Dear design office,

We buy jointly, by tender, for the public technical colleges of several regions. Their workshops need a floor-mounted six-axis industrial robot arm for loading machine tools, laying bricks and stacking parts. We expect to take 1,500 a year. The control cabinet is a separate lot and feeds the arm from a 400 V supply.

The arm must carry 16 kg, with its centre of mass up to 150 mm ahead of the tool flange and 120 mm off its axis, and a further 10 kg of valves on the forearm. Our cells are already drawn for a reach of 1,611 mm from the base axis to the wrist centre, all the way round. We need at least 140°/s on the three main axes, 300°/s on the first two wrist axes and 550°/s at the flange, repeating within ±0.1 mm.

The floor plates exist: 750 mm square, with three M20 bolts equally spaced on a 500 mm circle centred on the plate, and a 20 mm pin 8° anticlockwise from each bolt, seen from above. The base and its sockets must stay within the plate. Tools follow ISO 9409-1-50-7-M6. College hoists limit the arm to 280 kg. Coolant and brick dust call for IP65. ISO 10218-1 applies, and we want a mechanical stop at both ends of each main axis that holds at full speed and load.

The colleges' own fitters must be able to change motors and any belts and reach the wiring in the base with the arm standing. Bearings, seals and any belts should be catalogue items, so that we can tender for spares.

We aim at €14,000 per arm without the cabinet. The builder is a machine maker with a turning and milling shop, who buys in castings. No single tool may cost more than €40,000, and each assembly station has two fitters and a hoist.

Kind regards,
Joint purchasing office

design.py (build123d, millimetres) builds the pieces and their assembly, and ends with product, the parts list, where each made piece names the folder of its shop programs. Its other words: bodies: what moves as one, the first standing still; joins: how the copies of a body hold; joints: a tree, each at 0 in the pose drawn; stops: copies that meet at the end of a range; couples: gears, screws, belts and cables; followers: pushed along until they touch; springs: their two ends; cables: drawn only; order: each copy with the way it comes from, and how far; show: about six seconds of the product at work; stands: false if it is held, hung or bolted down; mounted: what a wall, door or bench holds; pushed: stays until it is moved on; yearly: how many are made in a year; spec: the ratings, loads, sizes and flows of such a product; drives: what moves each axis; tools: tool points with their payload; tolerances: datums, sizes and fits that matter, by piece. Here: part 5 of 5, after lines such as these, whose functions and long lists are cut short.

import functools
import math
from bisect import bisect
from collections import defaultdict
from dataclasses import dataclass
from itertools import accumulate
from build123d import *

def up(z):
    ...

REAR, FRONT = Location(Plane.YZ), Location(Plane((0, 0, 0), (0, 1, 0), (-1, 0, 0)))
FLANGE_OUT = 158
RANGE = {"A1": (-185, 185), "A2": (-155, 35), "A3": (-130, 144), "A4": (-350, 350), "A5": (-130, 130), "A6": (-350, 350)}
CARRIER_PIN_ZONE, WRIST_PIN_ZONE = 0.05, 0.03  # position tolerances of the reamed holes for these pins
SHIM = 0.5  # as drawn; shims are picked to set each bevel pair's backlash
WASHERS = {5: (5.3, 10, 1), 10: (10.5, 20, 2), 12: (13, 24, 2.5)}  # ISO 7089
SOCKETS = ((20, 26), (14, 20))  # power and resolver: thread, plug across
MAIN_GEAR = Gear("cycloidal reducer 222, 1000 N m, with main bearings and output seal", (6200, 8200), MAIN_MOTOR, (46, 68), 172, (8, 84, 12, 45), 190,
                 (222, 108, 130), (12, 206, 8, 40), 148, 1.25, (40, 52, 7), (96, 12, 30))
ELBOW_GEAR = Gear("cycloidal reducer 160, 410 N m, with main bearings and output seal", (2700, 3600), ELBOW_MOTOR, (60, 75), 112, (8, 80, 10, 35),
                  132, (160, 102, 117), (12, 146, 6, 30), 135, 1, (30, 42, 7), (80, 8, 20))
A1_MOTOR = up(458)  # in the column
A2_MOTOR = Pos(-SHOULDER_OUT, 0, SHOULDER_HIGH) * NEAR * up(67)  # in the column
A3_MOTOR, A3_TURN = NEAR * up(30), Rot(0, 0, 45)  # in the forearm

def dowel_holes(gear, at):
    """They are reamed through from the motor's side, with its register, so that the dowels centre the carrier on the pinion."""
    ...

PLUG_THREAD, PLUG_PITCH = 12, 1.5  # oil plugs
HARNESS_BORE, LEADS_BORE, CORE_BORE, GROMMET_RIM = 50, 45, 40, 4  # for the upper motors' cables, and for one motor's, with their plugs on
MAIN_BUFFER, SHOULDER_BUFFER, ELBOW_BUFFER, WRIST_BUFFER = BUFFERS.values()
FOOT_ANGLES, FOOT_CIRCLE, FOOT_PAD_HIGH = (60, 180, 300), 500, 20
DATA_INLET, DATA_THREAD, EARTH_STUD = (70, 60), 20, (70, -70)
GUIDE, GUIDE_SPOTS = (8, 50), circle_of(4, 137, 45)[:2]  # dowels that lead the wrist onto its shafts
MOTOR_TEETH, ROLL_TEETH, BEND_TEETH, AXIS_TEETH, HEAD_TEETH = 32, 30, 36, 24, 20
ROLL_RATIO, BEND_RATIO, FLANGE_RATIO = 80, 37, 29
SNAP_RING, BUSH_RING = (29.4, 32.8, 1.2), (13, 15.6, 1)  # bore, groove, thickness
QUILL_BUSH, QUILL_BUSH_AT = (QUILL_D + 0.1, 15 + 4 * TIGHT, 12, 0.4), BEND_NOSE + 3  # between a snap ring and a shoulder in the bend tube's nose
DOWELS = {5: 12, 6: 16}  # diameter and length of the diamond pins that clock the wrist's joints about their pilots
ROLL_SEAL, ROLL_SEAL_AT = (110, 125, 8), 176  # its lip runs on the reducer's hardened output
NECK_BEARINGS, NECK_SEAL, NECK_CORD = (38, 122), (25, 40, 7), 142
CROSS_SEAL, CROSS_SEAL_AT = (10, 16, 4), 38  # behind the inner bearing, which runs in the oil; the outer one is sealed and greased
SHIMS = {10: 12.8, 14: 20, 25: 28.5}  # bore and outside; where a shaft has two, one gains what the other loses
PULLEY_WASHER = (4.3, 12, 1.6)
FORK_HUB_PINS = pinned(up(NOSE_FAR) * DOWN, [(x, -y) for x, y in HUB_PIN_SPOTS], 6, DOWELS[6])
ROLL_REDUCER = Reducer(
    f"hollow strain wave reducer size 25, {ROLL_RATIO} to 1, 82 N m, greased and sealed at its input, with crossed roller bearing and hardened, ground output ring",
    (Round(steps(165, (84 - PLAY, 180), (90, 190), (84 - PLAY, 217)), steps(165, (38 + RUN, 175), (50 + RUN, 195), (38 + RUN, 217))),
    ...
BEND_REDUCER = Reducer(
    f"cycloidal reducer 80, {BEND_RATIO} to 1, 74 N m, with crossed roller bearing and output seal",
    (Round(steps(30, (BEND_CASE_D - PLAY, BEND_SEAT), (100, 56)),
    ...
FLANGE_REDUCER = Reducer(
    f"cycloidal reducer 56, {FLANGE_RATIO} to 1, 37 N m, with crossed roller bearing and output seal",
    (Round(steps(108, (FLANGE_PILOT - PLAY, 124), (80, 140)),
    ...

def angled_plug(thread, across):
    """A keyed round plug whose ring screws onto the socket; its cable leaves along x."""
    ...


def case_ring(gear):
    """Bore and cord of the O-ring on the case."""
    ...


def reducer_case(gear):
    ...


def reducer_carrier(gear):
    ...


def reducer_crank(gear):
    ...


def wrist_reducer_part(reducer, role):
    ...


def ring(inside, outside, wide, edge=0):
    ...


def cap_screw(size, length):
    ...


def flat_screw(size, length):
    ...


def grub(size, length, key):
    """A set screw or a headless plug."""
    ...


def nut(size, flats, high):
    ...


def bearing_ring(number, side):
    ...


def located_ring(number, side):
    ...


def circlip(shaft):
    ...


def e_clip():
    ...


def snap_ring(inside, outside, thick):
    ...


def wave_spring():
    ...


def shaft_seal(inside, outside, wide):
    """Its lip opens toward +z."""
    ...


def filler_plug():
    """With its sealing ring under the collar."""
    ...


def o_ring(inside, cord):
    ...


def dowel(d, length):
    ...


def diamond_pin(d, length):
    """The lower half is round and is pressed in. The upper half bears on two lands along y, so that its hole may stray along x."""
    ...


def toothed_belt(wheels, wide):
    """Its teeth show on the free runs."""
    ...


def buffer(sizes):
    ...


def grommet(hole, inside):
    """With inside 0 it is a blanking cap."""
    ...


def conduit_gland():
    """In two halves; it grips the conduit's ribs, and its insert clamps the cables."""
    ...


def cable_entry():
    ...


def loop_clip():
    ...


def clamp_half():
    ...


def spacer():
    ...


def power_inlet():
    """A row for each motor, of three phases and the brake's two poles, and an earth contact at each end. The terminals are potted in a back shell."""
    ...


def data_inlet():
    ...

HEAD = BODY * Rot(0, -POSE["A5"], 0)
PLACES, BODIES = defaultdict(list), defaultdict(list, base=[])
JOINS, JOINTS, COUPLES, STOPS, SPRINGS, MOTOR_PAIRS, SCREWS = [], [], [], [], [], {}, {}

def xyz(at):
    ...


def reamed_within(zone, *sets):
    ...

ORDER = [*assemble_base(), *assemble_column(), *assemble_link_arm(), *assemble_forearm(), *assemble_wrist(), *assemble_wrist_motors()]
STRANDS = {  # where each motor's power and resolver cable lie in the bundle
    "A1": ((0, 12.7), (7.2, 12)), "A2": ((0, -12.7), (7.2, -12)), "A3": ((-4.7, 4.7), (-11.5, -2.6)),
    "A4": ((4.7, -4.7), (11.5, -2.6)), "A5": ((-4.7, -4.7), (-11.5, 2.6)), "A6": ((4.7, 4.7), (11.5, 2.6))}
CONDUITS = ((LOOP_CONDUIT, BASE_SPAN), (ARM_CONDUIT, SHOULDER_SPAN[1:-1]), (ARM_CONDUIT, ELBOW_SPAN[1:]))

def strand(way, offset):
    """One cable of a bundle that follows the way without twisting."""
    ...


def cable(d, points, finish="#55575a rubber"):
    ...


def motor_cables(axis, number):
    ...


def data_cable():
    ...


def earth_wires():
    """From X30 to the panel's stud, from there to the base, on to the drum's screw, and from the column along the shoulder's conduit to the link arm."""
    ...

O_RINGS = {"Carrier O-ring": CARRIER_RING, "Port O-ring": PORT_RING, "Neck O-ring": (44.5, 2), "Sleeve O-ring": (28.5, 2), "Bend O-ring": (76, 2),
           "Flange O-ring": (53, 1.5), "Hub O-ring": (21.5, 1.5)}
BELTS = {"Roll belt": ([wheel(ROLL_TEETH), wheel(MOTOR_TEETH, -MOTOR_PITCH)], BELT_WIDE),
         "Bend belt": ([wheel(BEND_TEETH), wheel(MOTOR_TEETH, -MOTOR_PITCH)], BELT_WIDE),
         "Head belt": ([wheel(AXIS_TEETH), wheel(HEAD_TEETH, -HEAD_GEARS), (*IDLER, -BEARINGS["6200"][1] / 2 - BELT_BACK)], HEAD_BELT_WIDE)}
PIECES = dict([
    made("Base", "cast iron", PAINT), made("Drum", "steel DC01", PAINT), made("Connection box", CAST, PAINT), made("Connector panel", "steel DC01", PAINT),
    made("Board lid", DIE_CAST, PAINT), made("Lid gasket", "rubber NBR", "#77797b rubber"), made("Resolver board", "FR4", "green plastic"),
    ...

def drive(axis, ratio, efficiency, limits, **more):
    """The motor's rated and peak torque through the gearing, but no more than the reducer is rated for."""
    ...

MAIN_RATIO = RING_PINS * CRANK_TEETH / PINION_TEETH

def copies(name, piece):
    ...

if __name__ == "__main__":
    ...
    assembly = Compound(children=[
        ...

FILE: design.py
        *copies("Main reducer carrier", reducer_carrier(MAIN_GEAR)),  # Main reducer carrier
        *copies("Main reducer crank", reducer_crank(MAIN_GEAR)),  # Main reducer crank
        *copies("Main reducer O-ring", o_ring(*case_ring(MAIN_GEAR))),  # Main reducer O-ring
        *copies("Main dowel", diamond_pin(*MAIN_GEAR.dowels[1:])),  # Main dowel
        *copies("Main pinion seal", shaft_seal(*MAIN_GEAR.seal)),  # Main pinion seal
        *copies("Elbow reducer case", reducer_case(ELBOW_GEAR)),  # Elbow reducer case
        *copies("Elbow reducer carrier", reducer_carrier(ELBOW_GEAR)),  # Elbow reducer carrier
        *copies("Elbow reducer crank", reducer_crank(ELBOW_GEAR)),  # Elbow reducer crank
        *copies("Elbow reducer O-ring", o_ring(*case_ring(ELBOW_GEAR))),  # Elbow reducer O-ring
        *copies("Elbow dowel", diamond_pin(*ELBOW_GEAR.dowels[1:])),  # Elbow dowel
        *copies("Elbow pinion seal", shaft_seal(*ELBOW_GEAR.seal)),  # Elbow pinion seal
        *copies("Roll reducer fixed part", wrist_reducer_part(ROLL_REDUCER, "fixed")),  # Roll reducer fixed part
        *copies("Roll reducer output", wrist_reducer_part(ROLL_REDUCER, "output")),  # Roll reducer output
        *copies("Roll reducer input", wrist_reducer_part(ROLL_REDUCER, "input")),  # Roll reducer input
        *copies("Bend reducer fixed part", wrist_reducer_part(BEND_REDUCER, "fixed")),  # Bend reducer fixed part
        *copies("Bend reducer output", wrist_reducer_part(BEND_REDUCER, "output")),  # Bend reducer output
        *copies("Bend reducer input", wrist_reducer_part(BEND_REDUCER, "input")),  # Bend reducer input
        *copies("Flange reducer fixed part", wrist_reducer_part(FLANGE_REDUCER, "fixed")),  # Flange reducer fixed part
        *copies("Flange reducer output", wrist_reducer_part(FLANGE_REDUCER, "output")),  # Flange reducer output
        *copies("Flange reducer input", wrist_reducer_part(FLANGE_REDUCER, "input")),  # Flange reducer input
        *copies("Roll seal", shaft_seal(*ROLL_SEAL)),  # Roll seal
        *copies("Neck seal", shaft_seal(*NECK_SEAL)),  # Neck seal
        *copies("Cross seal", shaft_seal(*CROSS_SEAL)),  # Cross seal
        *copies("Shim 10", ring(10, SHIMS[10], SHIM)),  # Shim 10
        *copies("Shim 14", ring(14, SHIMS[14], SHIM)),  # Shim 14
        *copies("Shim 25", ring(25, SHIMS[25], SHIM)),  # Shim 25
        *copies("Dowel 5", diamond_pin(5, DOWELS[5])),  # Dowel 5
        *copies("Dowel 6", diamond_pin(6, DOWELS[6])),  # Dowel 6
        *copies("Guide dowel", dowel(*GUIDE)),  # Guide dowel
        *copies("E-clip", e_clip()),  # E-clip
        *copies("Snap ring", snap_ring(*SNAP_RING)),  # Snap ring
        *copies("Bush ring", snap_ring(*BUSH_RING)),  # Bush ring
        *copies("Wave spring", wave_spring()),  # Wave spring
        *copies("Bearing 6000 inner ring", bearing_ring("6000", "inner")),  # Bearing 6000 inner ring
        *copies("Bearing 6000 outer ring", bearing_ring("6000", "outer")),  # Bearing 6000 outer ring
        *copies("Bearing 6200 inner ring", bearing_ring("6200", "inner")),  # Bearing 6200 inner ring
        *copies("Bearing 6200 outer ring", bearing_ring("6200", "outer")),  # Bearing 6200 outer ring
        *copies("Bearing 6800 inner ring", bearing_ring("6800", "inner")),  # Bearing 6800 inner ring
        *copies("Bearing 6800 outer ring", bearing_ring("6800", "outer")),  # Bearing 6800 outer ring
        *copies("Bearing 6804 inner ring", bearing_ring("6804", "inner")),  # Bearing 6804 inner ring
        *copies("Bearing 6804 outer ring", bearing_ring("6804", "outer")),  # Bearing 6804 outer ring
        *copies("Bearing 6805 inner ring", bearing_ring("6805", "inner")),  # Bearing 6805 inner ring
        *copies("Bearing 6805 outer ring", bearing_ring("6805", "outer")),  # Bearing 6805 outer ring
        *copies("Bearing 6806 inner ring", located_ring("6806", "inner")),  # Bearing 6806 inner ring
        *copies("Bearing 6806 outer ring", located_ring("6806", "outer")),  # Bearing 6806 outer ring
        *copies("Bearing 6810 inner ring", bearing_ring("6810", "inner")),  # Bearing 6810 inner ring
        *copies("Bearing 6810 outer ring", bearing_ring("6810", "outer")),  # Bearing 6810 outer ring
        *copies("Circlip 10", circlip(10)),  # Circlip 10
        *copies("Circlip 25", circlip(25)),  # Circlip 25
        *copies("Circlip 30", circlip(30)),  # Circlip 30
        *copies("Roll belt", toothed_belt(*BELTS["Roll belt"])),  # Roll belt
        *copies("Bend belt", toothed_belt(*BELTS["Bend belt"])),  # Bend belt
        *copies("Head belt", toothed_belt(*BELTS["Head belt"])),  # Head belt
        *copies("Power plug", angled_plug(*SOCKETS[0])),  # Power plug
        *copies("Resolver plug", angled_plug(*SOCKETS[1])),  # Resolver plug
        *copies("Motor inlet X30", power_inlet()),  # Motor inlet X30
        *copies("Data inlet X31", data_inlet()),  # Data inlet X31
        *copies("Inlet nut", nut(DATA_THREAD, 24, 3)),  # Inlet nut
        *copies("Earth nut", nut(6, 10, 5.2)),  # Earth nut
        *copies("Board spacer", spacer()),  # Board spacer
        *copies("Main buffer", buffer(MAIN_BUFFER)),  # Main buffer
        *copies("Shoulder buffer", buffer(SHOULDER_BUFFER)),  # Shoulder buffer
        *copies("Elbow buffer", buffer(ELBOW_BUFFER)),  # Elbow buffer
        *copies("Wrist buffer", buffer(WRIST_BUFFER)),  # Wrist buffer
        *copies("Filler plug", filler_plug()),  # Filler plug
        *copies("Oil plug", grub(PLUG_THREAD, 8, 6)),  # Oil plug
        *copies("Conduit gland", conduit_gland()),  # Conduit gland
        *copies("Lead grommet", grommet(LEADS_BORE, 19)),  # Lead grommet
        *copies("Blanking cap", grommet(CORE_BORE, 0)),  # Blanking cap
        *copies("Cable entry", cable_entry()),  # Cable entry
        *copies("Loop clip", loop_clip()),  # Loop clip
        *copies("Arm clip", clamp_half()),  # Arm clip
        *copies("Carrier O-ring", o_ring(*O_RINGS["Carrier O-ring"])),  # Carrier O-ring
        *copies("Port O-ring", o_ring(*O_RINGS["Port O-ring"])),  # Port O-ring
        *copies("Neck O-ring", o_ring(*O_RINGS["Neck O-ring"])),  # Neck O-ring
        *copies("Sleeve O-ring", o_ring(*O_RINGS["Sleeve O-ring"])),  # Sleeve O-ring
        *copies("Bend O-ring", o_ring(*O_RINGS["Bend O-ring"])),  # Bend O-ring
        *copies("Flange O-ring", o_ring(*O_RINGS["Flange O-ring"])),  # Flange O-ring
        *copies("Hub O-ring", o_ring(*O_RINGS["Hub O-ring"])),  # Hub O-ring
        *copies("Quill bush", ring(*QUILL_BUSH)),  # Quill bush
        *copies("Pulley washer", ring(*PULLEY_WASHER)),  # Pulley washer
        *copies("Washer M5", ring(*WASHERS[5])),  # Washer M5
        *copies("Washer M10", ring(*WASHERS[10])),  # Washer M10
        *copies("Washer M12", ring(*WASHERS[12])),  # Washer M12
        *copies("Set screw M5x5", grub(5, 5, 2.5)),  # Set screw M5x5
        *copies("Set screw M5x6", grub(5, 6, 2.5)),  # Set screw M5x6
        *copies("Set screw M5x8", grub(5, 8, 2.5)),  # Set screw M5x8
        *copies("Set screw M5x16", grub(5, 16, 2.5)),  # Set screw M5x16
        *copies("Screw M3x6", cap_screw(3, 6)),  # Screw M3x6
        *copies("Screw M3x10", cap_screw(3, 10)),  # Screw M3x10
        *copies("Screw M4x8", cap_screw(4, 8)),  # Screw M4x8
        *copies("Screw M4x10", cap_screw(4, 10)),  # Screw M4x10
        *copies("Screw M4x12", cap_screw(4, 12)),  # Screw M4x12
        *copies("Screw M4x20", cap_screw(4, 20)),  # Screw M4x20
        *copies("Screw M4x25", cap_screw(4, 25)),  # Screw M4x25
        *copies("Screw M4x30", cap_screw(4, 30)),  # Screw M4x30
        *copies("Screw M4x40", cap_screw(4, 40)),  # Screw M4x40
        *copies("Screw M5x12", cap_screw(5, 12)),  # Screw M5x12
        *copies("Screw M5x16", cap_screw(5, 16)),  # Screw M5x16
        *copies("Screw M5x20", cap_screw(5, 20)),  # Screw M5x20
        *copies("Screw M5x35", cap_screw(5, 35)),  # Screw M5x35
        *copies("Screw M5x55", cap_screw(5, 55)),  # Screw M5x55
        *copies("Screw M6x10", cap_screw(6, 10)),  # Screw M6x10
        *copies("Screw M6x12", cap_screw(6, 12)),  # Screw M6x12
        *copies("Screw M6x16", cap_screw(6, 16)),  # Screw M6x16
        *copies("Screw M6x25", cap_screw(6, 25)),  # Screw M6x25
        *copies("Screw M6x30", cap_screw(6, 30)),  # Screw M6x30
        *copies("Screw M6x50", cap_screw(6, 50)),  # Screw M6x50
        *copies("Screw M8x30", cap_screw(8, 30)),  # Screw M8x30
        *copies("Screw M8x40", cap_screw(8, 40)),  # Screw M8x40
        *copies("Screw M10x35", cap_screw(10, 35)),  # Screw M10x35
        *copies("Screw M12x35", cap_screw(12, 35)),  # Screw M12x35
        *copies("Screw M12x45", cap_screw(12, 45)),  # Screw M12x45
        *copies("Flat screw M4x10", flat_screw(4, 10)),  # Flat screw M4x10
        *copies("Flat screw M8x30", flat_screw(8, 30)),  # Flat screw M8x30
    ])

product = {
    "name": "Six-axis industrial robot arm, 16 kg payload",
    "yearly": 1500,
    "pieces": PIECES,
    "bodies": dict(BODIES),
    "joins": JOINS,
    # The controller keeps the ranges; buffers stand just beyond those of A1, A2, A3 and A5.
    "joints": sorted(JOINTS, key=lambda joint: (joint["name"] not in RANGE, joint["name"])),
    "couples": COUPLES,
    "stops": STOPS,
    "springs": SPRINGS,
    "followers": [{"joint": "A1 slider", "between": ["Stop slider-1", "Stop dog-1"], "pushed": True}],
    "drives": [drive("A1", MAIN_RATIO, 0.85, (1000, 2500)), drive("A2", MAIN_RATIO, 0.85, (1000, 2500)), drive("A3", MAIN_RATIO, 0.85, (410, 1030)),
               drive("A4", ROLL_RATIO * ROLL_TEETH / MOTOR_TEETH, 0.75, (82, 178)),
               drive("A5", BEND_RATIO * BEND_TEETH / MOTOR_TEETH, 0.75, (74, 156)) | {"with": "A4"},
               drive("A6", FLANGE_RATIO * HEAD_TEETH / AXIS_TEETH, 0.75, (37, 74)) | {"with": "A4"}],  # the A6 motor turns with A5 too
    "tools": [{"on": "Tool flange-1", "at": xyz(HEAD * FRONT * up(FLANGE_OUT)), "payload_kg": 16}],
    # The cabinet holds the fuses, the drives and the two-channel emergency stop, which cuts their torque and the brakes' supply.
    # X30, 3 x 400 V from six drives: A1 and A2 7 A (22 A peak), A3 4 A (12 A), A4 to A6 2 A (7 A); one 9 mm cable to each motor's power plug.
    # X30, 24 V 4 A from the cabinet's brake output: two poles and a pair in each of those cables release that motor's brake.
    # X30, protective earth: a core in each of those cables earths the column and the forearm through their motors, and green wires earth
    # the panel, the base, the drum with the box, and the link arm from the column. Their seats are masked from paint. The drum's wire lies
    # under one of the box's screws, metal on metal; the others have screws of their own. The link arm's wire is tied along the shoulder's conduit.
    # Ties, ring terminals and lock washers are left out
    # X31, 24 V 0.3 A and RS-485: the data cable to the resolver board, which isolates both from its earthed measuring side and makes 12 V and 3.3 V.
    # Resolver board, 3 V 8 kHz excitation: one screened 5 mm cable to each motor's resolver plug, with a twisted pair each for excitation, sine,
    # cosine and the winding's thermistor, on which the cabinet trips an overloaded drive. The screens end on the board's earth.
    "cables": [*(lead for number, axis in enumerate(STRANDS) for lead in motor_cables(axis, number)), data_cable(), *earth_wires(),
               *(cable(d, strand(way, (0, 0)), "#55575a plastic") for d, way in CONDUITS)],
    "tolerances": {"Rotating column": reamed_within(CARRIER_PIN_ZONE, dowel_holes(MAIN_GEAR, A1_MOTOR), dowel_holes(MAIN_GEAR, A2_MOTOR)),
                   "Forearm": reamed_within(CARRIER_PIN_ZONE, dowel_holes(ELBOW_GEAR, A3_MOTOR)),
                   "Fork hub": reamed_within(WRIST_PIN_ZONE, FORK_HUB_PINS)},
    "order": ORDER,
    "show": [
        {"move": {"A1": -28, "A2": 42, "A3": 8, "A4": -6, "A5": 42, "A6": -90}, "seconds": 1.3},
        {"move": {"A2": 14, "A3": -12, "A5": 90}, "seconds": 0.7},
        {"move": {"A1": 62, "A2": 30, "A3": -6, "A5": 68, "A6": 270}, "seconds": 1.5},
        {"move": {"A1": 40, "A2": -12, "A3": -38, "A4": 120, "A5": -40, "A6": 90}, "seconds": 1.3},
        {"move": dict.fromkeys(RANGE, 0), "seconds": 1.2}],
    "stands": False,
    "mounted": ["Base-1"],
    # IP65 holds for the motors, gears, belts, wrist, plugs, potted inlets and the board's box. The drum, the connection box and the link arm
    # hold only sheathed cables and earth wires, and the drum drains.
    "spec": {"grams": 235000, "volts": 400, "ip": 65, "mates": [["Tool flange-1", "PCD 50"], ["Base-1", f"PCD {FOOT_CIRCLE}"]]},
}
